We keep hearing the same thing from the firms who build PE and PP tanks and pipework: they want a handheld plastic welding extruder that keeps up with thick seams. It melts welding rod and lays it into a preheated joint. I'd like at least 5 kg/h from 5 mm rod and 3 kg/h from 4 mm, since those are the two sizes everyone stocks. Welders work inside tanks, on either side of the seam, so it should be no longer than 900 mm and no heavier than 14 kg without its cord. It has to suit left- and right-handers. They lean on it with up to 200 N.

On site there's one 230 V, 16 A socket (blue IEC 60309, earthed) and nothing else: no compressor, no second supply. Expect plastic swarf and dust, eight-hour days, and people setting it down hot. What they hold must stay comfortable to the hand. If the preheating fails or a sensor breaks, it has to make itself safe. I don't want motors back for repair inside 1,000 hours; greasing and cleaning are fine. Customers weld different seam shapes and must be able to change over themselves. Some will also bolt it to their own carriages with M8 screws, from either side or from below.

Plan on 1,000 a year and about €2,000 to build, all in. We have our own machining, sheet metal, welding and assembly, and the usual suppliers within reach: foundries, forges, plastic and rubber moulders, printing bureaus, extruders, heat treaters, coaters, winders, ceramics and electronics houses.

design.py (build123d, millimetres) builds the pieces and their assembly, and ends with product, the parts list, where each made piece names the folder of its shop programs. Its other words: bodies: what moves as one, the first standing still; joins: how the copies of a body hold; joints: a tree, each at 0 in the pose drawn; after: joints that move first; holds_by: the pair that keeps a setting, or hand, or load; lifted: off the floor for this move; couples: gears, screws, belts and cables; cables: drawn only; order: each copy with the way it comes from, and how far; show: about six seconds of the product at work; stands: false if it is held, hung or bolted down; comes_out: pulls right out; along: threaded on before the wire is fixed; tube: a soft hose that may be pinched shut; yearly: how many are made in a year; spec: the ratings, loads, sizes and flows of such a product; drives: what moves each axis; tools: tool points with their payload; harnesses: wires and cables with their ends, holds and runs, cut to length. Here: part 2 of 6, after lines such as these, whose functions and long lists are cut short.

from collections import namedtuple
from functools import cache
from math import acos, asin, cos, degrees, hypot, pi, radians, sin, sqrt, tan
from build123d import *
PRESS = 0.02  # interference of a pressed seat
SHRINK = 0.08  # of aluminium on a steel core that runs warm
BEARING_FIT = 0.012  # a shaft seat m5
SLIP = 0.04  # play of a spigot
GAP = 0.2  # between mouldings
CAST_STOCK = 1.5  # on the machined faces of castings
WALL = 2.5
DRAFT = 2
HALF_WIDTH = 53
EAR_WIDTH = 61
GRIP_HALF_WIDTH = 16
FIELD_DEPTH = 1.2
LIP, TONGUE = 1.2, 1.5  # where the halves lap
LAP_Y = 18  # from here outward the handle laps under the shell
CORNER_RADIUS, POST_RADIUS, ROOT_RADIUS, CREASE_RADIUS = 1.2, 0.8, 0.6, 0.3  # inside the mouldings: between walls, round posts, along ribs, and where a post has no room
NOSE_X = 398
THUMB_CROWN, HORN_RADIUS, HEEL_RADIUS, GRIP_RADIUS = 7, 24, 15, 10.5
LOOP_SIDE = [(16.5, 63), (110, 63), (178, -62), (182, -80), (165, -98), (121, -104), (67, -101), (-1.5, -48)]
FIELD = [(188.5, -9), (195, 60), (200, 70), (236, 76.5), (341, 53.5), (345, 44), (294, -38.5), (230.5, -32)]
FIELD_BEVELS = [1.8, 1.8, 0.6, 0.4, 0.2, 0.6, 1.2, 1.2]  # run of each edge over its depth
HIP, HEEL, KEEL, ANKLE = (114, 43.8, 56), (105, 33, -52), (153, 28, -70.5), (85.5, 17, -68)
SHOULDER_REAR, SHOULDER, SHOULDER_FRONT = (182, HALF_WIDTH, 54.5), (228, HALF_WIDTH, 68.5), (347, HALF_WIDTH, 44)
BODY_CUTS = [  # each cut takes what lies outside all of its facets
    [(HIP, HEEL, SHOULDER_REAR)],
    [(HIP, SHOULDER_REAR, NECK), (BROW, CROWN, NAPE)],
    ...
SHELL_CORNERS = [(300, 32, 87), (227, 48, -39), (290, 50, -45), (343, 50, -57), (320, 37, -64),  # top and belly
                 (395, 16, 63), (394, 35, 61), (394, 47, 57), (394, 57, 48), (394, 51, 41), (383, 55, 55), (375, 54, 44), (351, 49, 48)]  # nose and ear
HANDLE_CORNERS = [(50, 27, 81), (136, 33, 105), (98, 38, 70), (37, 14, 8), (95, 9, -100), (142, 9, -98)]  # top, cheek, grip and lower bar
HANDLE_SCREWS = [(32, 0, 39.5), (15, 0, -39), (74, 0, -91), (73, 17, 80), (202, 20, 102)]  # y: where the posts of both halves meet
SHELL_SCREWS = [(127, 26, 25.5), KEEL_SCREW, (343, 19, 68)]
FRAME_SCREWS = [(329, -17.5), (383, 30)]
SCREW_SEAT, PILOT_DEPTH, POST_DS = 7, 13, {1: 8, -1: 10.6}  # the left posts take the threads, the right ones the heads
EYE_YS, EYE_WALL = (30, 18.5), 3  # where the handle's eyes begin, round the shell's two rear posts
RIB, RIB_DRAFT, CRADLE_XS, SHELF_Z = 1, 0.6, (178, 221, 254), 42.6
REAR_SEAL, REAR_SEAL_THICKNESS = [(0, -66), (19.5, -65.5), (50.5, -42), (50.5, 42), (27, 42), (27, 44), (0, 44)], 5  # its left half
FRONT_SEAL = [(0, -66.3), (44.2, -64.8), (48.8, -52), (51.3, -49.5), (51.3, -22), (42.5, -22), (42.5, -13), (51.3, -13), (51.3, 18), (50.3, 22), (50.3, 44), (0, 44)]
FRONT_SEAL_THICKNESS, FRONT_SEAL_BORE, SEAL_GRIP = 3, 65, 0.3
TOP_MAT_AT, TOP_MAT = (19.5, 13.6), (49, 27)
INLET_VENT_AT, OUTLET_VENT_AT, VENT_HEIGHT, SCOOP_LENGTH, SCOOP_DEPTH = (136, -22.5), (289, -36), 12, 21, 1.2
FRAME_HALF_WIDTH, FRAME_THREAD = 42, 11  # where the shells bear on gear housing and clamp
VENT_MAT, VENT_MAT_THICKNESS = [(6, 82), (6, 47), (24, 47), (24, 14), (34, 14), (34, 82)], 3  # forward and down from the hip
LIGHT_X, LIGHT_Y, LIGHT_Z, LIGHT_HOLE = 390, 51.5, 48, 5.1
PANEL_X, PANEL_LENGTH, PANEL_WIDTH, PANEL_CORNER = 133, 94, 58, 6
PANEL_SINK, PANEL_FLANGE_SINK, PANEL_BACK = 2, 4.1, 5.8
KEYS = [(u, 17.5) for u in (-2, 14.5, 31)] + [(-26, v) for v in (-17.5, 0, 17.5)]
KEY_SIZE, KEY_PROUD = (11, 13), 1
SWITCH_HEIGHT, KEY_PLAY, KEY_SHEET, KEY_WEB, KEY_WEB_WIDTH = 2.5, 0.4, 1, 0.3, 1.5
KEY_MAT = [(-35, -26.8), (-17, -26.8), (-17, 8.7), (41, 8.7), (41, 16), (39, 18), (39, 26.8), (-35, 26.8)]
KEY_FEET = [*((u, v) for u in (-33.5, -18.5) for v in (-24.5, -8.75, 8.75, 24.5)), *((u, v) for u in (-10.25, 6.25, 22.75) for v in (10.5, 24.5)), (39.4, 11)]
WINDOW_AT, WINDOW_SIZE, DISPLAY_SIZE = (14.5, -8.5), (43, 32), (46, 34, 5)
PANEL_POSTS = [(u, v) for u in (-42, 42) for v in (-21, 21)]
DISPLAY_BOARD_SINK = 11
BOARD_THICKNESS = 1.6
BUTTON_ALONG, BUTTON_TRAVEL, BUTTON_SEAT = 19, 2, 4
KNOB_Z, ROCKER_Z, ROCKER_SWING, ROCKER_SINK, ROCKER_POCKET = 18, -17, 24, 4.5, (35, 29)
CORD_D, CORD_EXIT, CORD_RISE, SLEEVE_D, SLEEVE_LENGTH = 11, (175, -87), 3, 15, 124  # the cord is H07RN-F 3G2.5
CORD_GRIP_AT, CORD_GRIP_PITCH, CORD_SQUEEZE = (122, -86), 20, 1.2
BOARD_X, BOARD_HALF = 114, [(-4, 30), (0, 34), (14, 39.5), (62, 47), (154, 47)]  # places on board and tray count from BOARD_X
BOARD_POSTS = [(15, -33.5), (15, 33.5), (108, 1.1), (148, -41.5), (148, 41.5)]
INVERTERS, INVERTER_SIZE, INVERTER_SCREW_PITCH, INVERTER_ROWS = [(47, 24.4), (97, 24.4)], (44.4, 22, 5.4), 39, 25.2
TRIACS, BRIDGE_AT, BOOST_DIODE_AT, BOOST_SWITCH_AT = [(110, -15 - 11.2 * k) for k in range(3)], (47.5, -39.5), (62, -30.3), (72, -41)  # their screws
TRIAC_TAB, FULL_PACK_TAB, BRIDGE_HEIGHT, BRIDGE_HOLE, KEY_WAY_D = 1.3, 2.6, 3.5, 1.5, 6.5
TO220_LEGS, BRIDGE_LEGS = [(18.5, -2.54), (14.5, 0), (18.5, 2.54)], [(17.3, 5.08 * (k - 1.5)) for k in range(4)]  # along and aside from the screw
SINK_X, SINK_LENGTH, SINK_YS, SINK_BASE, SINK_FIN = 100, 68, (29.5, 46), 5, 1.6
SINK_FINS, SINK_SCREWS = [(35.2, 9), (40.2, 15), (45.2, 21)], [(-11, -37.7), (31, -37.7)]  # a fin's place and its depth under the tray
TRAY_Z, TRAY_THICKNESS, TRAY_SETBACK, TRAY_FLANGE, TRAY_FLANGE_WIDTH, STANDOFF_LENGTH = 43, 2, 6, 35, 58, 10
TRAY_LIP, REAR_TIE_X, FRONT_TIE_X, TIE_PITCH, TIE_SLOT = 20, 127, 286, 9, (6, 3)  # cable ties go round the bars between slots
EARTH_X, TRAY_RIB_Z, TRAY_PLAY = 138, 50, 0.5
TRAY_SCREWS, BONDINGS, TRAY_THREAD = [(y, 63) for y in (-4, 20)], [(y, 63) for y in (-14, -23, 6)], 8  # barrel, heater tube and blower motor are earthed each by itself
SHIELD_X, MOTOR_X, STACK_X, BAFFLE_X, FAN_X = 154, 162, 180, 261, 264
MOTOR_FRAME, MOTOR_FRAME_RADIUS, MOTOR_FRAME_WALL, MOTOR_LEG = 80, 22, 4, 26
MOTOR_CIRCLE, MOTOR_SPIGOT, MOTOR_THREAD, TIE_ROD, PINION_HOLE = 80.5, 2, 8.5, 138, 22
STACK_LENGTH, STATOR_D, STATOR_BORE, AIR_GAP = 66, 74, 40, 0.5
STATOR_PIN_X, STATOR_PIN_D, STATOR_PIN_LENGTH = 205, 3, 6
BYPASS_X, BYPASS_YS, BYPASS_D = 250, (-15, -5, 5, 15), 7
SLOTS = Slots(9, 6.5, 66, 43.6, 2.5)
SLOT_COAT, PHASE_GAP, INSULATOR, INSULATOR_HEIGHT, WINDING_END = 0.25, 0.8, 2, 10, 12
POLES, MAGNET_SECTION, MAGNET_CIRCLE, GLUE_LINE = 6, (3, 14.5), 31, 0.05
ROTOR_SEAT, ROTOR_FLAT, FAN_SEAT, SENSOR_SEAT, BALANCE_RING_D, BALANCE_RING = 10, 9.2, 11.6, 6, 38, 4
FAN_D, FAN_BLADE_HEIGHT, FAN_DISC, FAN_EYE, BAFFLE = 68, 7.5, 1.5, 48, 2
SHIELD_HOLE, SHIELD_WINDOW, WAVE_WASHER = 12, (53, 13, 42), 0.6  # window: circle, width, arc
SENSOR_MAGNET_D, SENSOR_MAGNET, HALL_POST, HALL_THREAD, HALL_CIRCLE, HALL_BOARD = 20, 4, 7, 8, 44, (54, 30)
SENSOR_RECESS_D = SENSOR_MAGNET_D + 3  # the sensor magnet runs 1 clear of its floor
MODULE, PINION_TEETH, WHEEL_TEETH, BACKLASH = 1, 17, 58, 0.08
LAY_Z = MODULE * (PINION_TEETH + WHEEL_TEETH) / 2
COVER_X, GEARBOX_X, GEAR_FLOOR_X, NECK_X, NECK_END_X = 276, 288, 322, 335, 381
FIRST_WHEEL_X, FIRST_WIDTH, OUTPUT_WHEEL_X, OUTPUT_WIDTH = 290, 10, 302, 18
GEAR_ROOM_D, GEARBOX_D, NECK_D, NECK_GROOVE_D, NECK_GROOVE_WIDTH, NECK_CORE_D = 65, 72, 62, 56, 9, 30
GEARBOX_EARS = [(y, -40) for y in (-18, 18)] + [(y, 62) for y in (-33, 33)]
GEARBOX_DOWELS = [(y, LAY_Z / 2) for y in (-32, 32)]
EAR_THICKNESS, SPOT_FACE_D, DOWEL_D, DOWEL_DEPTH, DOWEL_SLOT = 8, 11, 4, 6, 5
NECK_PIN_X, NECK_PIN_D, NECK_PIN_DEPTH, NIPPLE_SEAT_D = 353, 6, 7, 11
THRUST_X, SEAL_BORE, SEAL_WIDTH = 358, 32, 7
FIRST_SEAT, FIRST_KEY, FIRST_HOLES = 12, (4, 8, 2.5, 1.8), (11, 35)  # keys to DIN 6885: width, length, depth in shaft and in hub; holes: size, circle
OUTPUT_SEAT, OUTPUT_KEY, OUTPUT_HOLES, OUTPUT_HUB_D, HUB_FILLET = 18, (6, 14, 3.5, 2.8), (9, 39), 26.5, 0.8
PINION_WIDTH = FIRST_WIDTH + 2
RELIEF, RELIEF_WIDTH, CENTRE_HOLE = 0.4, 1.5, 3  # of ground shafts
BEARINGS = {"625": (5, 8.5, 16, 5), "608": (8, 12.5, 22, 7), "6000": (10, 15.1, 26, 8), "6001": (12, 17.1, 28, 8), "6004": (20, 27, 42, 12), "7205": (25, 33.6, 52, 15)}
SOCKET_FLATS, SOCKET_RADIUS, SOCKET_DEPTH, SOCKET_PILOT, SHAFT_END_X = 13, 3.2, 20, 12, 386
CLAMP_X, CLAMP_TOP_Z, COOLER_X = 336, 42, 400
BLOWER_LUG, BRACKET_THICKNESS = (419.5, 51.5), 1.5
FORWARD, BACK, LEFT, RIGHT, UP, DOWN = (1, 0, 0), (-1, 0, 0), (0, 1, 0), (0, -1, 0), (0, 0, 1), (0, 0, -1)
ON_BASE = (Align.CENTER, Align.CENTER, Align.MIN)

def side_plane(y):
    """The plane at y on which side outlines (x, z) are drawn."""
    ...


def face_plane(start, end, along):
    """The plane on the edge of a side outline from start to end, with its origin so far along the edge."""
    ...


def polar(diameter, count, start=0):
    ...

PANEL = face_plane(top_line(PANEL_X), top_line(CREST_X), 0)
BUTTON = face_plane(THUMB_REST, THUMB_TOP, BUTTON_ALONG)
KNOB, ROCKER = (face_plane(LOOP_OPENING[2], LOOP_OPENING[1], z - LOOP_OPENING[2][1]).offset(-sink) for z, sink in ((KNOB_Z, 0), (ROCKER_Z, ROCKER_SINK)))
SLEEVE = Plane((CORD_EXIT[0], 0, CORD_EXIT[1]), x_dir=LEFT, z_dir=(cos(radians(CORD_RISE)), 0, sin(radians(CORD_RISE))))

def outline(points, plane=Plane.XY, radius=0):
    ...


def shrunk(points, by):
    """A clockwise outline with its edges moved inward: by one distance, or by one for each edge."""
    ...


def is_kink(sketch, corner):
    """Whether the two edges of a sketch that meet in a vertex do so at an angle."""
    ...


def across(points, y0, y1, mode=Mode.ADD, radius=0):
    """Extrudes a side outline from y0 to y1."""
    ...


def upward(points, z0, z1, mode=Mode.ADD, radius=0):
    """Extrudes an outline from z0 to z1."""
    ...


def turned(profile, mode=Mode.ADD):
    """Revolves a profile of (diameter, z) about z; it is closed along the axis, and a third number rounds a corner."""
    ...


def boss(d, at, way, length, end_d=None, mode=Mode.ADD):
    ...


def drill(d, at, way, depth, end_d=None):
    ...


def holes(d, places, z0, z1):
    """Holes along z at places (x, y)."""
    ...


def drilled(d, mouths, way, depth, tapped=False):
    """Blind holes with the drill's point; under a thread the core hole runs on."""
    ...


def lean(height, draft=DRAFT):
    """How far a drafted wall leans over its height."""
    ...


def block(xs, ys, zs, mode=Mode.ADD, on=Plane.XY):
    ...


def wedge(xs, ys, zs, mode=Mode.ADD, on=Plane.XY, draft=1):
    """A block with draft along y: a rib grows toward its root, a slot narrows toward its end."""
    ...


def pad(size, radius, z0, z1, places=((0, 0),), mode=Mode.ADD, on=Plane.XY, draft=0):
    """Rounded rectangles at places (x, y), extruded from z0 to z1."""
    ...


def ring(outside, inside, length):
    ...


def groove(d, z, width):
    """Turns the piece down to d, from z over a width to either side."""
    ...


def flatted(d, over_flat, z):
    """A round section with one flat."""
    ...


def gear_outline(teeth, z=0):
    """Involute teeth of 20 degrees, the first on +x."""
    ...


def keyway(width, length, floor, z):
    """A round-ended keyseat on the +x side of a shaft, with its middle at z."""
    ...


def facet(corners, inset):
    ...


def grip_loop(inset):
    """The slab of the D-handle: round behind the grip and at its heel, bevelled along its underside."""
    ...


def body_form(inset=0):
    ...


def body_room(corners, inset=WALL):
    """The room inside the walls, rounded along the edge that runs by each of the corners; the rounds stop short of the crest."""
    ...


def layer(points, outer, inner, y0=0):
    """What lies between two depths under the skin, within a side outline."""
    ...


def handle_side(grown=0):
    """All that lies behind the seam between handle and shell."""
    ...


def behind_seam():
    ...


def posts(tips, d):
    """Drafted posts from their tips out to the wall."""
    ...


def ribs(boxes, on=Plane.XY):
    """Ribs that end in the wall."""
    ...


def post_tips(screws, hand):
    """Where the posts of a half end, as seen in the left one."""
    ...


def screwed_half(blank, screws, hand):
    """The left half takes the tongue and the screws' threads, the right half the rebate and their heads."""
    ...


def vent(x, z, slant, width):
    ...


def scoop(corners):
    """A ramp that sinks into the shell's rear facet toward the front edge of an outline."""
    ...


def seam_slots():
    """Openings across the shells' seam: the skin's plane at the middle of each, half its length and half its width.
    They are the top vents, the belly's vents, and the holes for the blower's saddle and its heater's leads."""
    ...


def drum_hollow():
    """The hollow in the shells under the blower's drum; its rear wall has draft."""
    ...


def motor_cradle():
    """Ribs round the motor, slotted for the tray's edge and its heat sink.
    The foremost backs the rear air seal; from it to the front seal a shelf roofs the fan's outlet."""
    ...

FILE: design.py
@cache
def shell_blank():
    with BuildPart() as part:
        add(body_form())
        add(body_room(SHELL_CORNERS), mode=Mode.SUBTRACT)
        # Sunk side field
        add(layer(shrunk(FIELD, -WALL), WALL - 0.6, WALL + FIELD_DEPTH, 30))
        with BuildPart(mode=Mode.SUBTRACT):
            loft([outline(shrunk(FIELD, [run * (51.5 - y) for run in FIELD_BEVELS]), side_plane(y)) for y in (45, 54)], ruled=True)
            add(body_form(FIELD_DEPTH), mode=Mode.SUBTRACT)
        across(handle_side(GAP), -1, EAR_WIDTH, Mode.SUBTRACT)
        # Opening for the clamp and its cheek
        across([(356.2, 21.2), (NOSE_X + 5, 21.2), (NOSE_X + 5, -75), (335, -75), (337.8, -51)], -1, EAR_WIDTH, Mode.SUBTRACT)
        wedge((NOSE_X - 6, NOSE_X + 5), (-1, FRAME_HALF_WIDTH + GAP), (0, CLAMP_TOP_Z + 1), Mode.SUBTRACT)
        wedge((NOSE_X - 6, NOSE_X + 5), (-1, EAR_WIDTH), (0, 36), Mode.SUBTRACT)
        wedge((NOSE_X - 6, NOSE_X + 5), (-1, 19), (0, CLAMP_TOP_Z + BRACKET_THICKNESS + 0.6), Mode.SUBTRACT)
        # Outlet vents: rows of 1, 1, 2 and 3 up the field's front edge; inlet vents: 3, 2, 1 and 1 up the rear, each row in a scoop
        for row, (outlets, inlets) in enumerate(zip((1, 1, 2, 3), (3, 2, 1, 1))):
            for k in range(outlets):
                across(vent(OUTLET_VENT_AT[0] + 9.3 * row - 7 * k, OUTLET_VENT_AT[1] + 15 * row, 0.62, 3.6), 30, EAR_WIDTH, Mode.SUBTRACT)
            x, z, slant, width = INLET_VENT_AT[0] + 1.3 * row, INLET_VENT_AT[1] + 16 * row, 0.08, 3
            add(scoop(vent(x + width - SCOOP_LENGTH, z, slant, SCOOP_LENGTH)), mode=Mode.SUBTRACT)
            for k in range(inlets):
                across(vent(x - 6.5 * k, z, slant, width), 30, EAR_WIDTH, Mode.SUBTRACT)
        for skin, half_length, half_width in seam_slots():
            wedge((-half_length, half_length), (-1, half_width), (-5, 1), Mode.SUBTRACT, skin)
        add(drum_hollow(), mode=Mode.SUBTRACT)
        add(motor_cradle())
        fillet(part.edges(Select.NEW), ROOT_RADIUS)
        add(posts([(x, FRAME_HALF_WIDTH, z) for x, z in FRAME_SCREWS], 12))
        fillet(part.edges(Select.NEW), POST_RADIUS)
        for x, z in FRAME_SCREWS:
            drill(4.5, (x, FRAME_HALF_WIDTH, z), LEFT, 3)
            drill(8, (x, FRAME_HALF_WIDTH + 3, z), LEFT, 12, 8.4)
        add(ribs([((LIGHT_X + 1.1, NOSE_X - 3), (LIGHT_Y - 4, EAR_WIDTH), (LIGHT_Z - 3.6, LIGHT_Z + 3.6))]))  # seat of the work light
        drill(LIGHT_HOLE, (LIGHT_X, LIGHT_Y, LIGHT_Z), FORWARD, 10)
    return part.part


@cache
def handle_blank():
    lap = [(223, 120), (234, 116), (210, 86.5), (164, 76.5), (120, 52), (119, 38), (136.8, 35), (136.8, 16), (117, 13), (111, -48),
           (146, -49), (163, -49), (168, -56), (168, -68), (178, -71), (176, -80), (151, -75), (101, -55), (110, 59), (160, 86), (204, 95)]
    with BuildPart() as part:
        add(behind_seam())
        add(body_form(), mode=Mode.INTERSECT)
        add(body_room(HANDLE_CORNERS), mode=Mode.SUBTRACT)
        # A lap runs under the shell, with two lobes that reach the shell's screw posts
        with BuildPart():
            add(layer(lap, WALL - 0.6, 2 * WALL, LAP_Y))
            with BuildPart(mode=Mode.SUBTRACT):
                add(body_form())
                add([body_room(SHELL_CORNERS, WALL + GAP), behind_seam()], mode=Mode.SUBTRACT)
        # Grooves across the back of the grip
        with BuildPart(mode=Mode.SUBTRACT):
            for k in range(8):
                block((-0.6, 0.6), (-1, 20), (-GRIP_RADIUS - 1, 1), on=face_plane(LOOP_SIDE[-1], LOOP_SIDE[0], 14 + 11 * k))
            add(grip_loop(0.5), mode=Mode.SUBTRACT)
        # Cross ribs in the grip and in the loop's lower bar
        for edge, places in (((LOOP_SIDE[-1], LOOP_SIDE[0]), (27, 48, 69)), (LOOP_SIDE[-2:], (20, 40, 60))):
            add(ribs([((u, u + 1.2), (TONGUE + 0.5, GRIP_HALF_WIDTH), (-38, 0)) for u in places], face_plane(*edge, 0)))
            fillet(part.edges(Select.NEW), ROOT_RADIUS)
        # Panel opening, with ledges under the panel's long sides
        end, side = PANEL_LENGTH / 2 + GAP, PANEL_WIDTH / 2 + GAP
        foot = end + lean(side + 8, RIB_DRAFT)
        extrude(outline([(-foot, -8), (foot, -8), (end, side), (-end, side)], PANEL.offset(1), PANEL_CORNER), -PANEL_BACK - 1, mode=Mode.SUBTRACT)
        add(ribs([((u - 1, u + 1), (27, 45), (-PANEL_BACK - 6, -PANEL_BACK)) for u in (-34, 0, 34)], PANEL))
        fillet(part.edges(Select.NEW), ROOT_RADIUS)
        # Seats of button, potentiometer and main switch
        boss(21, BUTTON.origin, -BUTTON.z_dir, 2)
        add(ribs([((-11, 11), (0, 22), (0.2 - BUTTON_SEAT, -2))], BUTTON))
        drill(16.2, BUTTON.offset(-5).origin, BUTTON.z_dir, 6)
        wedge((-9.5, 9.5), (0, 17), (-2.85, -2), on=KNOB)
        boss(19, KNOB.offset(-1).origin, KNOB.z_dir, 3)
        drill(16, KNOB.origin, KNOB.z_dir, 3)
        drill(7.2, KNOB.offset(-5).origin, KNOB.z_dir, 6)
        long, wide = (size / 2 for size in ROCKER_POCKET)
        add(ribs([((-long - 1.8, long + 1.8), (0, 25), (-2.7, ROCKER_SINK))], ROCKER))
        fillet(part.edges(Select.NEW), ROOT_RADIUS)
        wedge((-long, long), (0, wide), (0, ROCKER_SINK + 1), Mode.SUBTRACT, ROCKER)
        block((0.3 - long, long - 0.3), (0, wide), (0, 1), Mode.SUBTRACT, ROCKER)
        block((-15, 15), (-1, 11), (-5, 1), Mode.SUBTRACT, ROCKER)
        # Two ribs hold the cord sleeve's collar
        add(ribs([((s, s + 1.6), (0, 30), (-15, 11)) for s in (-18.8, -12.8)], Plane(SLEEVE.origin, x_dir=SLEEVE.z_dir, z_dir=SLEEVE.y_dir)))
        fillet(part.edges(Select.NEW), ROOT_RADIUS)
        drill(SLEEVE_D, SLEEVE.offset(-22).origin, SLEEVE.z_dir, 40)
        split(bisect_by=Plane.XZ, keep=Keep.BOTTOM)
    return part.part


def handle_eyes(hand):
    """Where each eye of a handle half begins, and its bore there: the shell's post fills it."""
    return [(Vector(tip.X, y, tip.Z), POST_DS[hand] + (y - tip.Y) / HALF_WIDTH + GAP) for tip, y in zip(post_tips(SHELL_SCREWS, hand), EYE_YS)]


def handle_half(hand):
    """Two long eyes on its lobes hang the tool on it."""
    with BuildPart() as part:
        for start, bore in handle_eyes(hand):
            boss(bore + 2 * EYE_WALL, start, LEFT, HALF_WIDTH, bore + 2 * EYE_WALL + 1)
        add(body_form(WALL + 1), mode=Mode.INTERSECT)
        add(handle_blank())
        fillet(part.edges(Select.NEW).sort_by(Axis.Z)[-1], POST_RADIUS)
        for start, bore in reversed(handle_eyes(hand)):
            drill(bore, start, LEFT, HALF_WIDTH, bore + 1)
        fillet(part.edges(Select.NEW).sort_by(Axis.Y)[-1], POST_RADIUS)  # the upper eye's mouth clears its post's root
    return screwed_half(part.part, HANDLE_SCREWS, hand)


def make_shell_left():
    return screwed_half(shell_blank(), SHELL_SCREWS, 1)


def make_shell_right():
    return screwed_half(shell_blank(), SHELL_SCREWS, -1)


def vent_mat_plane(hand):
    """The middle plane of the mat inside the left or the right shell."""
    wall = facet(BODY_CUTS[0][0], WALL + VENT_MAT_THICKNESS / 2)
    origin, forward, normal = (Vector(x, hand * y, z) for x, y, z in (wall.origin, Vector(SHOULDER_REAR) - HIP, wall.z_dir))
    return Plane(origin, x_dir=forward, z_dir=normal * hand)


def make_vent_mat():
    """Open foam behind the inlet vents."""
    with BuildPart() as part:
        upward(VENT_MAT, 0, VENT_MAT_THICKNESS, radius=2)
    return part.part


def make_top_mat():
    """Open foam under each half of the top vents."""
    with BuildPart() as part:
        pad(TOP_MAT, 1, 0, VENT_MAT_THICKNESS)
    return part.part


def make_rear_air_seal():
    """A collar of closed foam round the motor, squeezed by tray and shells: the fan's outlet lies ahead of it, its intake behind."""
    with BuildPart() as part:
        upward([*REAR_SEAL[:-1], *((-y, z) for y, z in REAR_SEAL[-2:0:-1])], 0, REAR_SEAL_THICKNESS)
        extrude(frame_section(SEAL_GRIP), REAR_SEAL_THICKNESS, mode=Mode.SUBTRACT)
    return part.part


def make_front_air_seal():
    """Half a collar of closed foam on the gearbox's front, which keeps the spent air from the top vents."""
    with BuildPart() as part:
        upward(FRONT_SEAL, 0, FRONT_SEAL_THICKNESS)
        holes(FRONT_SEAL_BORE, [(0, 0)], 0, FRONT_SEAL_THICKNESS)
    return part.part


def make_handle_left():
    x, z = CORD_GRIP_AT
    low, high = z - CORD_GRIP_PITCH / 2, z + CORD_GRIP_PITCH / 2
    with BuildPart() as part:
        add(handle_half(1))
        # Bed of the cord grip
        add(posts([(x, 0, low), (x, 0, high)], 6))
        add(ribs([((x - 0.8, x + 0.8), (CORD_D / 2, 30), (low, high))]))
        for z in (low, high):
            drill(2.4, (x, 0, z), LEFT, 10, 2.2)
    return part.part


def make_handle_right():
    return handle_half(-1)


# Controls and boards

def make_panel():
    board = BOARD_THICKNESS - DISPLAY_BOARD_SINK
    with BuildPart() as part:
        pad((PANEL_LENGTH, PANEL_WIDTH), 6, -PANEL_BACK, -PANEL_SINK)
        pad((PANEL_LENGTH + 6, 40), 2, -PANEL_BACK, -WALL - 0.75)  # tabs under the handle's wall
        pad((PANEL_LENGTH - 4, PANEL_WIDTH - 4), 4, -PANEL_BACK, -PANEL_FLANGE_SINK, mode=Mode.SUBTRACT)
        pad((KEY_SIZE[0] + 2 * GAP, KEY_SIZE[1] + 2 * GAP), 2.2, -PANEL_BACK, 0, KEYS, Mode.SUBTRACT)
        pad(WINDOW_SIZE, 1, -PANEL_SINK - 1, 0, [WINDOW_AT], Mode.SUBTRACT)
        pad((WINDOW_SIZE[0] - 3, WINDOW_SIZE[1] - 3), 1, -PANEL_BACK, 0, [WINDOW_AT], Mode.SUBTRACT)
        for u, v in PANEL_POSTS:
            boss(5, (u, v, board), UP, -PANEL_FLANGE_SINK - board, 5.4)
            drill(1.8, (u, v, board), UP, 5.5, 1.65)
    return part.part


def make_key_mat():
    """Each key hangs in a thin web, with its plunger clear of the switch; feet stand on the display board."""
    top, board = -PANEL_FLANGE_SINK, BOARD_THICKNESS - DISPLAY_BOARD_SINK
    with BuildPart() as part:
        upward(KEY_MAT, top - KEY_SHEET, top, radius=1)
        pad([size + 2 * KEY_WEB_WIDTH for size in KEY_SIZE], 2 + KEY_WEB_WIDTH, top - KEY_SHEET, top - KEY_WEB, KEYS, Mode.SUBTRACT)
        pad(KEY_SIZE, 2, top - KEY_SHEET, KEY_PROUD - PANEL_SINK, KEYS)
        for u, v in KEYS:
            boss(4, (u, v, top), DOWN, top - board - SWITCH_HEIGHT - KEY_PLAY)
        for u, v in KEY_FEET:
            boss(2.6, (u, v, top), DOWN, top - board, 2.3)
    return part.part


def make_display_window():
    with BuildPart() as part:
        pad((WINDOW_SIZE[0] - GAP, WINDOW_SIZE[1] - GAP), 1, 0, 1)
    return part.part


def make_display():
    with BuildPart() as part:
        Box(*DISPLAY_SIZE, align=ON_BASE)
    return part.part


def make_display_board():
    with BuildPart() as part:
        pad((PANEL_LENGTH - 2, PANEL_WIDTH - 6), 2, 0, BOARD_THICKNESS)
        holes(2.5, PANEL_POSTS, 0, BOARD_THICKNESS)
    return part.part


BOARD_OUTLINE = [*BOARD_HALF, *((x, -y) for x, y in BOARD_HALF[::-1])]
INVERTER_SCREWS = [(x + k * INVERTER_SCREW_PITCH / 2, y) for x, y in INVERTERS for k in (-1, 1)]
BRIDGE_HOLES = [(BRIDGE_AT[0] - aside, BRIDGE_AT[1] + along) for along, aside in BRIDGE_LEGS]
TRAY_NUTS, TRAY_END = [*INVERTER_SCREWS, *TRIACS, BRIDGE_AT, BOOST_DIODE_AT, BOOST_SWITCH_AT], COVER_X - BOARD_X
SINK_HOLES = [(SINK_X + hand * x, hand * y) for hand in (1, -1) for x, y in SINK_SCREWS]
SINK_POCKETS, SINK_POCKET_D, SINK_POCKET = [(x - SINK_X, y) for x, y in (BOOST_SWITCH_AT, TRIACS[-1])], 7, 4


def make_control_board():
    """A key reaches the screws of the power stages through it."""
    with BuildPart() as part:
        upward(BOARD_OUTLINE, 0, BOARD_THICKNESS, radius=3)
        holes(3.2, BOARD_POSTS, 0, BOARD_THICKNESS)
        holes(KEY_WAY_D, TRAY_NUTS, 0, BOARD_THICKNESS)
        holes(BRIDGE_HOLE, BRIDGE_HOLES, 0, BOARD_THICKNESS)
    return part.part


def tie_slots(x):
    with BuildSketch() as sketch:
        with Locations((x, 0)), GridLocations(0, TIE_PITCH, 1, 6):
            SlotOverall(*TIE_SLOT)
    return sketch.sketch


def tray_floor(end):
    """The flat of the tray, with its flange's strip running on to end."""
    with BuildSketch() as sketch:
        add(outline([(max(x, TRAY_SETBACK), y) for x, y in BOARD_OUTLINE[1:-1]], radius=3))
        with Locations((end, 0)):
            Rectangle(end - 50, TRAY_FLANGE_WIDTH, align=(Align.MAX, Align.CENTER))
        for d, places in ((4.2, [*BOARD_POSTS, *TRAY_NUTS]), (4, [(EARTH_X - BOARD_X, 0)])):
            with Locations(*places):
                Circle(d / 2, mode=Mode.SUBTRACT)
        add(tie_slots(REAR_TIE_X - BOARD_X), mode=Mode.SUBTRACT)
    return sketch.sketch


def make_board_tray():
    """Carries the control board over the motor and cools its power stages; its lip carries the leads over the gearbox."""
    t, bend, top = TRAY_THICKNESS, TRAY_END - 3 * TRAY_THICKNESS, TRAY_FLANGE
    back, tip = TRAY_END - t, TRAY_END - t + TRAY_LIP
    with BuildPart() as part:
        across([(bend, 0), (TRAY_END, 0), (TRAY_END, top - t), (tip, top - t), (tip, top), (back, top), (back, t), (bend, t)], -TRAY_FLANGE_WIDTH / 2, TRAY_FLANGE_WIDTH / 2)
        for x, z, radius in ((TRAY_END, 0, 2 * t), (back, t, t), (TRAY_END, top - t, t), (back, top, 2 * t)):
            fillet(part.edges().filter_by(Axis.Y).sort_by_distance((x, 0, z))[0], radius)
        extrude(tray_floor(bend), t)
        extrude(tie_slots(FRONT_TIE_X - BOARD_X), top, mode=Mode.SUBTRACT)
        for y, z in (*TRAY_SCREWS, *BONDINGS):
            drill(4.5, (TRAY_END, y, z - TRAY_Z), BACK, t)
        holes(3.4, SINK_HOLES, 0, t)
        for x, y in SINK_HOLES:
            drill(7.72, (x, y, t + 0.5), DOWN, 2.36, 3)  # countersink for ISO 10642 M3
    return part.part


def sink_section():
    """Of the right heat sink, from the tray's underside."""
    with BuildSketch() as sketch:
        with Locations((-SINK_YS[0], 0)):
            Rectangle(SINK_YS[1] - SINK_YS[0], SINK_BASE, align=Align.MAX)
        for y, depth in SINK_FINS:
            with Locations((-y, 0)):
                Rectangle(SINK_FIN, depth, align=(Align.CENTER, Align.MAX))
        fillet(sketch.vertices(), 0.5)
    return sketch.sketch


def make_heat_sink():
    """Hangs under each edge of the tray, on thermal paste, in the fan's intake air; its pockets clear the tray's nuts."""
    with BuildPart() as part:
        extrude(Plane.YZ.location * sink_section(), SINK_LENGTH / 2, both=True)
        holes(SINK_POCKET_D, SINK_POCKETS, -SINK_POCKET, 0)
        holes(3, SINK_SCREWS, -SINK_BASE - 1, 0)
    return part.part


def leg(root, x, y, z):
    """A lead that leaves its case along y at the height z, and is bent up to the board."""
    block((x - 0.35, x + 0.35), (root, y), (z, z + 0.5))
    block((x - 0.35, x + 0.35), (y - 0.25, y + 0.25), (z, STANDOFF_LENGTH - TRAY_THICKNESS))


def make_inverter():
    """Case SDIP-25L."""
    control = [-20.6, -18.3, -15.9, -13.6, -10, -7.6, -4, -1.7, 0.7, 4.3, 6.6, 10.2, 12.6, 14.9, 18.5, 20.9]
    power = [-20.6, -15.9, -11.2, -6.5, 0, 6.5, 11.2, 15.9, 20.6]
    with BuildPart() as part:
        Box(*INVERTER_SIZE, align=ON_BASE)
        pad((9.2, 3.2), 1.59, 0, INVERTER_SIZE[2], polar(INVERTER_SCREW_PITCH + 6, 2), Mode.SUBTRACT)
        for side, row in ((1, control), (-1, power)):
            for x in row:
                leg(side * INVERTER_SIZE[1] / 2, x, side * INVERTER_ROWS / 2, 3)
    return part.part


def screwed_case(width, steps, legs):
    """A power part that lies on the tray, with its origin under its screw; steps are (from, to, height) toward its legs."""
    with BuildPart() as part:
        for start, end, height in steps:
            block((-width / 2, width / 2), (start, end), (0, height))
        holes(3.4, [(0, 0)], 0, steps[0][2])
        for along, aside in legs:
            leg(steps[-1][1], -aside, along, 2.4)
            with Locations((-aside, along, STANDOFF_LENGTH - TRAY_THICKNESS - 0.3)):
                Cone(0.45, 1, 0.6)  # the solder's fillet
    return part.part


def make_triac():
    """Case TO-220."""
    return screwed_case(10.2, [(-2.8, 3.7, TRIAC_TAB), (3.7, 12.8, 4.5)], TO220_LEGS)


def full_pack(legs):
    """Case TO-220FP."""
    return screwed_case(10.2, [(-3.2, 3.3, FULL_PACK_TAB), (3.3, 12.6, 4.6)], legs)


def make_bridge():
    """Case GBU."""
    return screwed_case(22, [(-3.6, 14.9, BRIDGE_HEIGHT)], BRIDGE_LEGS)


def make_drive_button_body():
    """A raised rim guards the button."""
    with BuildPart() as part:
        turned([(16, -22), (16, -BUTTON_SEAT - 3), (20, -BUTTON_SEAT - 3), (20, -BUTTON_SEAT), (16, -BUTTON_SEAT), (16, 0), (20, 0), (19.5, 4.5, 0.8)])
        turned([(15.5, 1.5), (17, 4.5)], Mode.SUBTRACT)
        holes(11.2, [(0, 0)], -4 - BUTTON_TRAVEL, 3)
    return part.part


def make_drive_button():
    with BuildPart() as part:
        turned([(11, -4), (11, 7)])
        fillet(part.edges().sort_by(Axis.Z)[-1], 1.5)
    return part.part


def make_potentiometer():
    with BuildPart() as part:
        turned([(16, -12), (16, -3), (7, -3), (7, 0), (11, 0), (11, 2)])
        turned([(10.1, -8), (10.1, -6.9), (4.1, -6.9), (4.1, 2)], Mode.SUBTRACT)
    return part.part


def make_potentiometer_shaft():
    with BuildPart() as part:
        turned([(10, -8), (10, -7), (4, -7), (4, 3)])
        extrude(flatted(4, 3, 3), 5)
    return part.part


def make_speed_knob():
    with BuildPart() as part:
        turned([(14.5, 0.5), (13.5, 9), (12, 10)])
        holes(11.6, [(0, 0)], 0, 3)
        extrude(flatted(4 - 4 * PRESS, 3 - 4 * PRESS, 3), 5, mode=Mode.SUBTRACT)
        revolve(outline([(3.5, 3), (5.3, 3), (5.1, 8), (3.7, 8)], Plane.XZ), Axis.Z, mode=Mode.SUBTRACT)
        for x, y in polar(15, 12):
            drill(1.8, (x, y, 3.5), UP, 7, 2.4)
    return part.part


def make_main_switch():
    with BuildPart() as part:
        block((-14.9, 14.9), (-10.9, 10.9), (-19, 0))
        pad((33, 25), 1.5, 0, 2)
        block((-16.5, 16.5), (-4, 4), (-6, -3))
        block((-13.5, 13.5), (-9.5, 9.5), (-5, 2), Mode.SUBTRACT)
        for x in (-6, 6):
            for y in (-5.5, 5.5):
                block((x - 0.4, x + 0.4), (y - 3.15, y + 3.15), (-28, -19))
        drill(2.1, (0, -10.9, 0), LEFT, 21.8)
    return part.part


def make_main_rocker():
    with BuildPart() as part:
        across([(-12.5, -2.4), (-12, 5), (0, 3.5), (12, 5), (12.5, -2.4)], -9.3, 9.3)
        boss(2, (0, -10.6, 0), LEFT, 21.2)
    return part.part


def make_work_light():
    with BuildPart() as part:
        turned([(5.8, 0), (5.8, 1), (5, 1), (5, 8.6)])
        fillet(part.edges().sort_by(Axis.Z)[-1], 2.4)
        block((-1.5, 1.5), (-0.25, 0.25), (-4, 0))
    return part.part


# Drive motor and gearbox

def journal(number):
    """The shaft seat of a bearing: k5 up to 12, m5 above."""
    bore = BEARINGS[number][0]
    return bore + (BEARING_FIT if bore > 12 else BEARING_FIT / 2)


def housing_seat(number):
    return BEARINGS[number][2] - BEARING_FIT / 2


def bearing_pocket(seat_d, depth, z, way):
    """A layshaft bearing's seat, with room behind its inner ring."""
    drill(seat_d, (0, LAY_Z, z), (0, 0, way), depth)
    drill(round(seat_d) - 5, (0, LAY_Z, z), (0, 0, way), depth + 1)
    drill(seat_d + 1, (0, LAY_Z, z), (0, 0, way), 1, seat_d - 1)


def centre_hole(z, way):
    turned([(CENTRE_HOLE, z), (0, z + way * CENTRE_HOLE * cos(radians(30)))], Mode.SUBTRACT)


def keyseat(d, key, z):
    width, length, depth, _ = key
    extrude(keyway(width, length, d / 2 - depth, z), width, mode=Mode.SUBTRACT)


def keyed_bore(d, key, length):
    width, _, _, depth = key
    turned([(d + 1, 0), (d - PRESS, 0.5), (d - PRESS, length - 0.5), (d + 1, length)], Mode.SUBTRACT)
    block((0, d / 2 + depth), (-width / 2, width / 2), (0, length), Mode.SUBTRACT)


MOTOR_SCREWS, HALL_POSTS = polar(MOTOR_CIRCLE, 4, 45), polar(HALL_CIRCLE, 2, 45)
FRAME_BORE, FRAME_SPIGOT_D, FRAME_LENGTH = STATOR_D - SHRINK, STATOR_D - SHRINK - SLIP, COVER_X - MOTOR_X


def frame_section(inset=0, z=0):
    with BuildSketch(Plane.XY.offset(z)) as sketch:
        RectangleRounded(MOTOR_FRAME - 2 * inset, MOTOR_FRAME - 2 * inset, MOTOR_FRAME_RADIUS - inset)
    return sketch.sketch


def frame_corners(leg, z=0):
    """What lies between the frame's four legs."""
    with BuildSketch(Plane.XY.offset(z)) as sketch:
        with GridLocations(leg + MOTOR_FRAME / 2, leg + MOTOR_FRAME / 2, 2, 2):
            Rectangle(MOTOR_FRAME / 2, MOTOR_FRAME / 2)
    return sketch.sketch


def make_motor_frame():
    """An extruded tube, shrunk onto the stator and pinned; the air runs along its corners and leaves between its legs.
    Through a row of holes in its top the fan draws a second stream, along the heat sinks and under the tray."""
    with BuildPart() as part:
        extrude(frame_section(), FRAME_LENGTH)
        extrude(frame_section(MOTOR_FRAME_WALL), FRAME_LENGTH, mode=Mode.SUBTRACT)
        holes(FRAME_BORE, [(0, 0)], 0, MOTOR_SPIGOT + 1)
        holes(FRAME_BORE, [(0, 0)], STACK_X - MOTOR_X, FRAME_LENGTH)
        extrude(frame_corners(MOTOR_LEG, FRAME_LENGTH), BAFFLE_X - COVER_X, mode=Mode.SUBTRACT)
        drill(STATOR_PIN_D, (0, 0, STATOR_PIN_X - MOTOR_X), (1, 0, 0), MOTOR_FRAME)
        for y in BYPASS_YS:
            drill(BYPASS_D, (y, 0, BYPASS_X - MOTOR_X), (0, 1, 0), MOTOR_FRAME)
    return part.part


def lamination(slots, outside, inside):
    with BuildSketch() as sketch:
        Circle(outside / 2)
        Circle(slots.floor_d / 2, mode=Mode.SUBTRACT)
        Circle(slots.top_d / 2)
        with PolarLocations(slots.top_d / 2, slots.teeth, 180 / slots.teeth):
            Rectangle(6, slots.mouth, mode=Mode.SUBTRACT)
        with PolarLocations((slots.floor_d + slots.top_d) / 4, slots.teeth):
            Rectangle((slots.floor_d - slots.top_d) / 2 + 1, slots.tooth_width)
        Circle(inside / 2, mode=Mode.SUBTRACT)
    return sketch.sketch

def tooth_coils(slots, length, bed, end, lacing):
    """Coils in star, wound on a bed at each end of the core; their links and the three leads are laced into a ring at one end."""
    eye, outer = slots.tooth_width + 2 * SLOT_COAT, slots.floor_d / 2 - 1
    with BuildPart(mode=Mode.PRIVATE) as coil:
        for r in (slots.top_d / 2 - 1.8, slots.floor_d / 2):
            width = 2 * r * tan(pi / slots.teeth) - PHASE_GAP
            with BuildSketch(Plane.YZ.offset(r)), Locations((0, length / 2)):
                RectangleRounded(width, length + 2 * bed + width - eye, (width - eye) / 2)
        loft(ruled=True)
        block((0, slots.floor_d), (-eye / 2, eye / 2), (-bed, length + bed), Mode.SUBTRACT)
        add(ring(slots.floor_d - 2 * SLOT_COAT, slots.top_d + 2 * SLOT_COAT, length + 2 * end).moved(Pos(0, 0, -end) * Rot(0, 0, 180)), mode=Mode.INTERSECT)
    with BuildPart() as part:
        with PolarLocations(0, slots.teeth):
            add(coil.part)
        revolve(outline([(outer - lacing, -end), (outer - lacing, lacing - end), (outer, lacing - end), (outer, -end)], Plane.XZ, 1), Axis.Z)
    return part.part


def make_stator_core():
    with BuildPart() as part:
        extrude(lamination(SLOTS, STATOR_D, STATOR_BORE), STACK_LENGTH)
        drilled(STATOR_PIN_D + 0.1, [(MOTOR_FRAME / 2, 0, STATOR_PIN_X - STACK_X)], (-1, 0, 0), STATOR_PIN_LENGTH + 0.5)
    return part.part


def make_stator_insulator():
    """Lies on an end of the core; its walls keep the coils off frame and rotor."""
    outside, inside = SLOTS.floor_d + 3.4, STATOR_BORE + 0.4
    with BuildPart() as part:
        extrude(lamination(SLOTS, outside, inside), INSULATOR)
        for wide, narrow in ((outside, SLOTS.floor_d), (SLOTS.top_d, inside)):
            wall = [(narrow / 2, INSULATOR), (narrow / 2 + 0.15, INSULATOR_HEIGHT), (wide / 2 - 0.15, INSULATOR_HEIGHT), (wide / 2, INSULATOR)]
            revolve(outline(wall, Plane.XZ), Axis.Z)
        with BuildSketch(Plane.XY.offset(INSULATOR)):
            with PolarLocations(SLOTS.top_d / 2, SLOTS.teeth, 180 / SLOTS.teeth):
                Rectangle(6, SLOTS.mouth)
        extrude(amount=INSULATOR_HEIGHT, taper=-3, mode=Mode.SUBTRACT)
    return part.part


def make_motor_winding():
    return tooth_coils(SLOTS, STACK_LENGTH, INSULATOR, WINDING_END, 4)


def make_winding_thermistor():
    with BuildPart() as part:
        pad((6, 2.4), 1, 0, 2)
    return part.part


def make_rotor_core():
    with BuildPart() as part:
        with BuildSketch():
            Circle(STATOR_BORE / 2 - AIR_GAP)
            add(flatted(ROTOR_SEAT - 2 * PRESS, ROTOR_FLAT - PRESS, 0), mode=Mode.SUBTRACT)
            with PolarLocations(MAGNET_CIRCLE / 2, POLES):
                Rectangle(*(size + 2 * GLUE_LINE for size in MAGNET_SECTION), mode=Mode.SUBTRACT)
        extrude(amount=STACK_LENGTH)
    return part.part


def make_rotor_magnet():
    with BuildPart() as part:
        Box(*MAGNET_SECTION, STACK_LENGTH - 2 * GLUE_LINE, align=ON_BASE)
        chamfer(part.edges().filter_by(Axis.Z), 0.3)
    return part.part


def make_balance_ring():
    """Shuts the magnets in, and is drilled to balance the rotor."""
    return ring(BALANCE_RING_D, ROTOR_SEAT - 2 * PRESS, BALANCE_RING)


def make_sensor_magnet():
    """Magnetised with the rotor's six poles."""
    return ring(SENSOR_MAGNET_D, SENSOR_SEAT + 2 * GLUE_LINE, SENSOR_MAGNET)


def make_motor_fan():
    """Its hub is pressed on the shaft's knurl, and is the spacer between the rotor and the front bearing."""
    rear, front = STACK_X + STACK_LENGTH + BALANCE_RING - FAN_X, COVER_X - MOTOR_SPIGOT - FAN_X
    top, bore = FAN_BLADE_HEIGHT + FAN_DISC, FAN_SEAT - 4 * PRESS
    with BuildPart() as part:
        turned([(16.2, rear), (17, FAN_BLADE_HEIGHT, 1), (FAN_D, FAN_BLADE_HEIGHT), (FAN_D, top), (17, top), (16.6, front)])
        with BuildSketch(Plane.XY.offset(FAN_BLADE_HEIGHT)):
            with PolarLocations(FAN_D / 2 - 7, 17):
                Rectangle(13, 1.4, rotation=20)
        extrude(amount=-FAN_BLADE_HEIGHT, taper=1)
        holes(bore, [(0, 0)], 0, FAN_BLADE_HEIGHT)
        turned([(12.5, rear), (12, 0)], Mode.SUBTRACT)
        turned([(12.2, FAN_BLADE_HEIGHT), (12.5, front)], Mode.SUBTRACT)
    return part.part


def make_fan_baffle():
    """Leads the air into the fan's eye; four feet on the cover hold it in the frame's notches."""
    with BuildPart() as part:
        with BuildSketch():
            add(frame_corners(MOTOR_LEG + 2 * GAP))
            add(frame_section(), mode=Mode.INTERSECT)
            add(frame_section(MOTOR_FRAME_WALL + GAP))
            Circle(FAN_EYE / 2, mode=Mode.SUBTRACT)
        extrude(amount=BAFFLE)
        with BuildSketch(Plane.XY.offset(BAFFLE)):
            with PolarLocations(MOTOR_CIRCLE / 2 + 4.8, 4, 45):
                SlotOverall(10, 1.7, rotation=90)
        extrude(amount=COVER_X - BAFFLE_X - BAFFLE, taper=1)
        holes(5.5, MOTOR_SCREWS, 0, BAFFLE)
    return part.part


# The motor's shaft and rear shield, from the shield's outer face: seats for sensor magnet, 608, rotor, fan and 6001, then the pinion
REAR_BEARING, SHIELD_FACE, FRONT_BEARING, PINION_AT = 4, MOTOR_X - SHIELD_X, COVER_X - MOTOR_SPIGOT - SHIELD_X, FIRST_WHEEL_X - 1 - SHIELD_X
ROTOR_SPAN, MOTOR_COLLAR = (REAR_BEARING + BEARINGS["608"][3], STACK_X + STACK_LENGTH + BALANCE_RING - SHIELD_X), FRONT_BEARING + BEARINGS["6001"][3]
MOTOR_SHAFT = [(SENSOR_SEAT - 1, -5.5), (SENSOR_SEAT, -5), (SENSOR_SEAT, -1), (7.6, -1), (7.6, REAR_BEARING - 1), (journal("608"), REAR_BEARING), (journal("608"), ROTOR_SPAN[0]),
               (9.6, ROTOR_SPAN[0]), (ROTOR_SEAT, ROTOR_SPAN[0] + 1), (ROTOR_SEAT, ROTOR_SPAN[1]), (11.2, ROTOR_SPAN[1]), (FAN_SEAT, ROTOR_SPAN[1] + 1), (FAN_SEAT, FRONT_BEARING - 1),
               (journal("6001"), FRONT_BEARING), (journal("6001"), MOTOR_COLLAR), (14.4, MOTOR_COLLAR), (14.4, PINION_AT)]
MOTOR_RELIEFS = [(d - RELIEF, z, -RELIEF_WIDTH) for d, z in ((8, ROTOR_SPAN[0]), (ROTOR_SEAT, ROTOR_SPAN[1]), (12, MOTOR_COLLAR))]
SHIELD_SEAT_D, SHIELD_TOP = BEARINGS["608"][2] + BEARING_FIT, SHIELD_FACE + MOTOR_SPIGOT  # the bearing slides under its wave washer


def make_motor_shaft():
    """A flat drives it from the rotor; the fan's seat is knurled."""
    with BuildPart() as part:
        turned(MOTOR_SHAFT)
        for relief in MOTOR_RELIEFS:
            groove(*relief)
        block((ROTOR_FLAT - ROTOR_SEAT / 2, ROTOR_SEAT), (-ROTOR_SEAT, ROTOR_SEAT), ROTOR_SPAN, Mode.SUBTRACT)
        extrude(gear_outline(PINION_TEETH, PINION_AT), PINION_WIDTH)
        centre_hole(MOTOR_SHAFT[0][1], 1)
        centre_hole(PINION_AT + PINION_WIDTH, -1)
    return part.part


def shield_casting():
    """Four windows let the cooling air in, and two posts carry the Hall board."""
    back, parting, (circle, width, arc) = -1, SHIELD_TOP + CAST_STOCK, SHIELD_WINDOW
    with BuildPart() as part:
        extrude(frame_section(z=parting), back - parting, taper=DRAFT)
        with BuildSketch(Plane.XY.offset(back)):
            for k in range(4):
                SlotArc(Edge.make_circle(circle / 2, start_angle=90 * k - arc / 2, end_angle=90 * k + arc / 2), width)
        extrude(amount=parting - back, dir=UP, taper=DRAFT, mode=Mode.SUBTRACT)
        for x, y in HALL_POSTS:
            boss(7.5, (x, y, back), DOWN, HALL_POST + back + CAST_STOCK, 6.5)
    return part.part


def make_motor_shield():
    with BuildPart() as part:
        add(shield_casting())
        turned([(2 * MOTOR_FRAME, -HALL_POST), (2 * MOTOR_FRAME, SHIELD_FACE), (FRAME_SPIGOT_D, SHIELD_FACE), (FRAME_SPIGOT_D, SHIELD_TOP)], Mode.INTERSECT)
        floor = REAR_BEARING - WAVE_WASHER
        turned([(SHIELD_HOLE, -2), (SHIELD_HOLE, floor), (SHIELD_SEAT_D, floor), (SHIELD_SEAT_D, SHIELD_TOP - 0.5), (SHIELD_SEAT_D + 1, SHIELD_TOP)], Mode.SUBTRACT)
        holes(5.5, MOTOR_SCREWS, 0, SHIELD_FACE)
        holes(SPOT_FACE_D, MOTOR_SCREWS, -2, 0)
        holes(SENSOR_RECESS_D, [(0, 0)], -2, 0)
        drilled(3, [(x, y, -HALL_POST) for x, y in HALL_POSTS], UP, HALL_THREAD, tapped=True)
    return part.part


def make_hall_board():
    with BuildPart() as part:
        pad(HALL_BOARD, 6, 0, BOARD_THICKNESS)
        holes(3.2, polar(HALL_CIRCLE, 2), 0, BOARD_THICKNESS)
    return part.part


# The layshaft, from the cover's face: journal for a 608, keyed seat, pinion, journal for a 6000.
# The 6000 locates it, and is bonded to it; the 608 slides in the cover under a wave washer.
LAY_JOURNAL = BEARINGS["6000"][0] - 0.02
LAY_FRONT_SEAT, LAY_REAR_SEAT = (housing_seat("6000"), BEARINGS["6000"][3]), (SHIELD_SEAT_D, BEARINGS["608"][3] + WAVE_WASHER)
LAY_PINION, GEAR_FLOOR = FIRST_WHEEL_X + FIRST_WIDTH - GEARBOX_X, GEAR_FLOOR_X - GEARBOX_X
LAYSHAFT_REAR = [(7, -7), (journal("608"), -6.5), (journal("608"), 0), (11.4, 0), (FIRST_SEAT, 0.5), (FIRST_SEAT, LAY_PINION)]
LAYSHAFT_FRONT = [(13, GEAR_FLOOR - 1), (13, GEAR_FLOOR), (LAY_JOURNAL, GEAR_FLOOR), (LAY_JOURNAL, GEAR_FLOOR + 7.5), (9, GEAR_FLOOR + 8)]
LAYSHAFT_RELIEFS = [(8 - RELIEF, 0, -RELIEF_WIDTH), (FIRST_SEAT - RELIEF, LAY_PINION, -RELIEF_WIDTH), (10 - RELIEF, GEAR_FLOOR, RELIEF_WIDTH)]
LAY_KEY_AT = LAY_PINION - 6

# The output shaft, from its rear end: keyed seat, seats for a 6004 and a 7205, and a stop collar that the seal runs on
OUTPUT_HUB, OUTPUT_COLLAR, OUTPUT_END = (x - OUTPUT_WHEEL_X for x in (GEAR_FLOOR_X, THRUST_X + BEARINGS["7205"][3], SHAFT_END_X))
OUTPUT_SHAFT = [(17, 0), (OUTPUT_SEAT, 1), (OUTPUT_SEAT, OUTPUT_HUB), (19.4, OUTPUT_HUB), (journal("6004"), OUTPUT_HUB + 0.5), (journal("6004"), OUTPUT_COLLAR - 22),
                (24, OUTPUT_COLLAR - 22), (journal("7205"), OUTPUT_COLLAR - 21), (journal("7205"), OUTPUT_COLLAR),
                (SEAL_BORE, OUTPUT_COLLAR), (SEAL_BORE, OUTPUT_END - 2.5), (SEAL_BORE - 2, OUTPUT_END)]
OUTPUT_RELIEFS = [(d - RELIEF, z, -RELIEF_WIDTH) for d, z in ((OUTPUT_SEAT, OUTPUT_HUB), (20, OUTPUT_COLLAR - 22), (25, OUTPUT_COLLAR))]


def make_layshaft():
    with BuildPart() as part:
        turned([*LAYSHAFT_REAR, *LAYSHAFT_FRONT])
        for relief in LAYSHAFT_RELIEFS:
            groove(*relief)
        centre_hole(LAYSHAFT_REAR[0][1], 1)
        centre_hole(LAYSHAFT_FRONT[-1][1], -1)
        keyseat(FIRST_SEAT, FIRST_KEY, LAY_KEY_AT)
        extrude(gear_outline(PINION_TEETH, LAY_PINION), LAYSHAFT_FRONT[0][1] - LAY_PINION)
    return part.part


def make_first_wheel():
    with BuildPart() as part:
        extrude(gear_outline(WHEEL_TEETH), FIRST_WIDTH)
        keyed_bore(FIRST_SEAT, FIRST_KEY, FIRST_WIDTH)
        holes(FIRST_HOLES[0], polar(FIRST_HOLES[1], 6, 30), 0, FIRST_WIDTH)
    return part.part


def make_output_wheel():
    with BuildPart() as part:
        extrude(gear_outline(WHEEL_TEETH), OUTPUT_WIDTH)
        turned([(OUTPUT_HUB_D + 2, 0), (OUTPUT_HUB_D + 2, OUTPUT_WIDTH), (OUTPUT_HUB_D, OUTPUT_WIDTH, HUB_FILLET), (OUTPUT_HUB_D, OUTPUT_HUB)])
        keyed_bore(OUTPUT_SEAT, OUTPUT_KEY, OUTPUT_HUB)
        holes(OUTPUT_HOLES[0], polar(OUTPUT_HOLES[1], 6, 30), 0, OUTPUT_WIDTH)
    return part.part


def make_output_shaft():
    """Its square socket drives the screw, and its end takes the thrust."""
    with BuildPart() as part:
        turned(OUTPUT_SHAFT)
        for relief in OUTPUT_RELIEFS:
            groove(*relief)
        centre_hole(0, 1)
        keyseat(OUTPUT_SEAT, OUTPUT_KEY, OUTPUT_HUB / 2)
        pad((SOCKET_FLATS, SOCKET_FLATS), SOCKET_RADIUS, OUTPUT_END - SOCKET_DEPTH, OUTPUT_END, mode=Mode.SUBTRACT)
        drilled(SOCKET_PILOT, [(0, 0, OUTPUT_END)], DOWN, SOCKET_DEPTH + 1)
    return part.part


def gearbox_flange(z, under_motor=False):
    with BuildSketch(Plane.XY.offset(z)) as sketch:
        with Locations((0, LAY_Z / 2)):
            SlotCenterToCenter(LAY_Z, GEARBOX_D, rotation=90)
        for x, y in GEARBOX_EARS:
            shaft = LAY_Z if y > 0 else 0
            SlotCenterPoint((x / 2, (y + shaft) / 2), (x, y), 11)
        if under_motor:
            add(frame_section(-1))
        fillet([corner for corner in sketch.vertices() if is_kink(sketch.sketch_local, corner)], 1.5)
    return sketch.sketch


def twin_outline(lower_d, upper_d, z, radius):
    """Circles round both shafts, blended where they cross."""
    with BuildSketch(Plane.XY.offset(z)) as sketch:
        for d, y in ((lower_d, 0), (upper_d, LAY_Z)):
            with Locations(Location((0, y), 90)):
                Circle(d / 2)
        split(bisect_by=Plane.YZ)
        fillet(sketch.vertices().sort_by(Axis.X)[-1], radius)
        mirror(about=Plane.YZ)
    return sketch.sketch


COVER_FACE = GEARBOX_X - COVER_X


def cover_casting():
    parting = COVER_FACE + CAST_STOCK
    with BuildPart() as part:
        extrude(gearbox_flange(parting, under_motor=True), -CAST_STOCK - parting)
        draft(part.faces().filter_by(Plane.XY, reverse=True), Plane.XY.offset(parting), -DRAFT)
        turned([(STATOR_D + CAST_STOCK, -CAST_STOCK - MOTOR_SPIGOT), (STATOR_D + 4 * CAST_STOCK, -CAST_STOCK)])
    return part.part


def dowel_slot(z=0):
    """The second dowel's seat points at the first, so that their distance may scatter."""
    with BuildSketch(Plane.XY.offset(z)) as sketch, Locations(GEARBOX_DOWELS[1]):
        SlotOverall(DOWEL_SLOT, DOWEL_D)
    return sketch.sketch


def make_gear_cover():
    """It is the motor's front shield too; the sealed bearing in it keeps the grease in."""
    face = COVER_FACE
    with BuildPart() as part:
        add(cover_casting())
        turned([(FRAME_SPIGOT_D, -MOTOR_SPIGOT), (FRAME_SPIGOT_D, 0), (200, 0), (200, face)], Mode.INTERSECT)
        seat_d, floor = housing_seat("6001"), BEARINGS["6001"][3] - MOTOR_SPIGOT
        turned([(seat_d + 1, -MOTOR_SPIGOT), (seat_d, 0.5 - MOTOR_SPIGOT), (seat_d, floor), (PINION_HOLE, floor), (PINION_HOLE, face)], Mode.SUBTRACT)
        bearing_pocket(*LAY_REAR_SEAT, face, -1)
        holes(5, GEARBOX_EARS, 0, face)
        drilled(DOWEL_D, [(*GEARBOX_DOWELS[0], face)], DOWN, DOWEL_DEPTH + 1.5)
        extrude(dowel_slot(face), -DOWEL_DEPTH - 0.5, mode=Mode.SUBTRACT)
        drilled(5, MOTOR_SCREWS, UP, MOTOR_THREAD, tapped=True)
        drilled(4, [*TRAY_SCREWS, *BONDINGS], UP, TRAY_THREAD, tapped=True)
    return part.part


# The housing, from its flange: the neck outside, and inside it the seats of a 6004, a 7205 and the seal
NECK_START, NECK_END, NECK_PIN_AT, THRUST_AT = (x - GEARBOX_X for x in (NECK_X, NECK_END_X, NECK_PIN_X, THRUST_X))
NECK_OUTSIDE = [(NECK_D - 2, NECK_END), (NECK_D, NECK_END - 1), (NECK_D, NECK_START)]
NECK_INSIDE = [(53, NECK_END), (housing_seat("7205"), NECK_END - 0.8), (housing_seat("7205"), THRUST_AT), (44, THRUST_AT), (44, THRUST_AT - 1), (36, THRUST_AT - 1), (36, GEAR_FLOOR - 1)]
LUG_Y, LUG_AT, LUG_PAD = FRAME_SCREWS[0][1], FRAME_SCREWS[0][0] - GEARBOX_X, 8
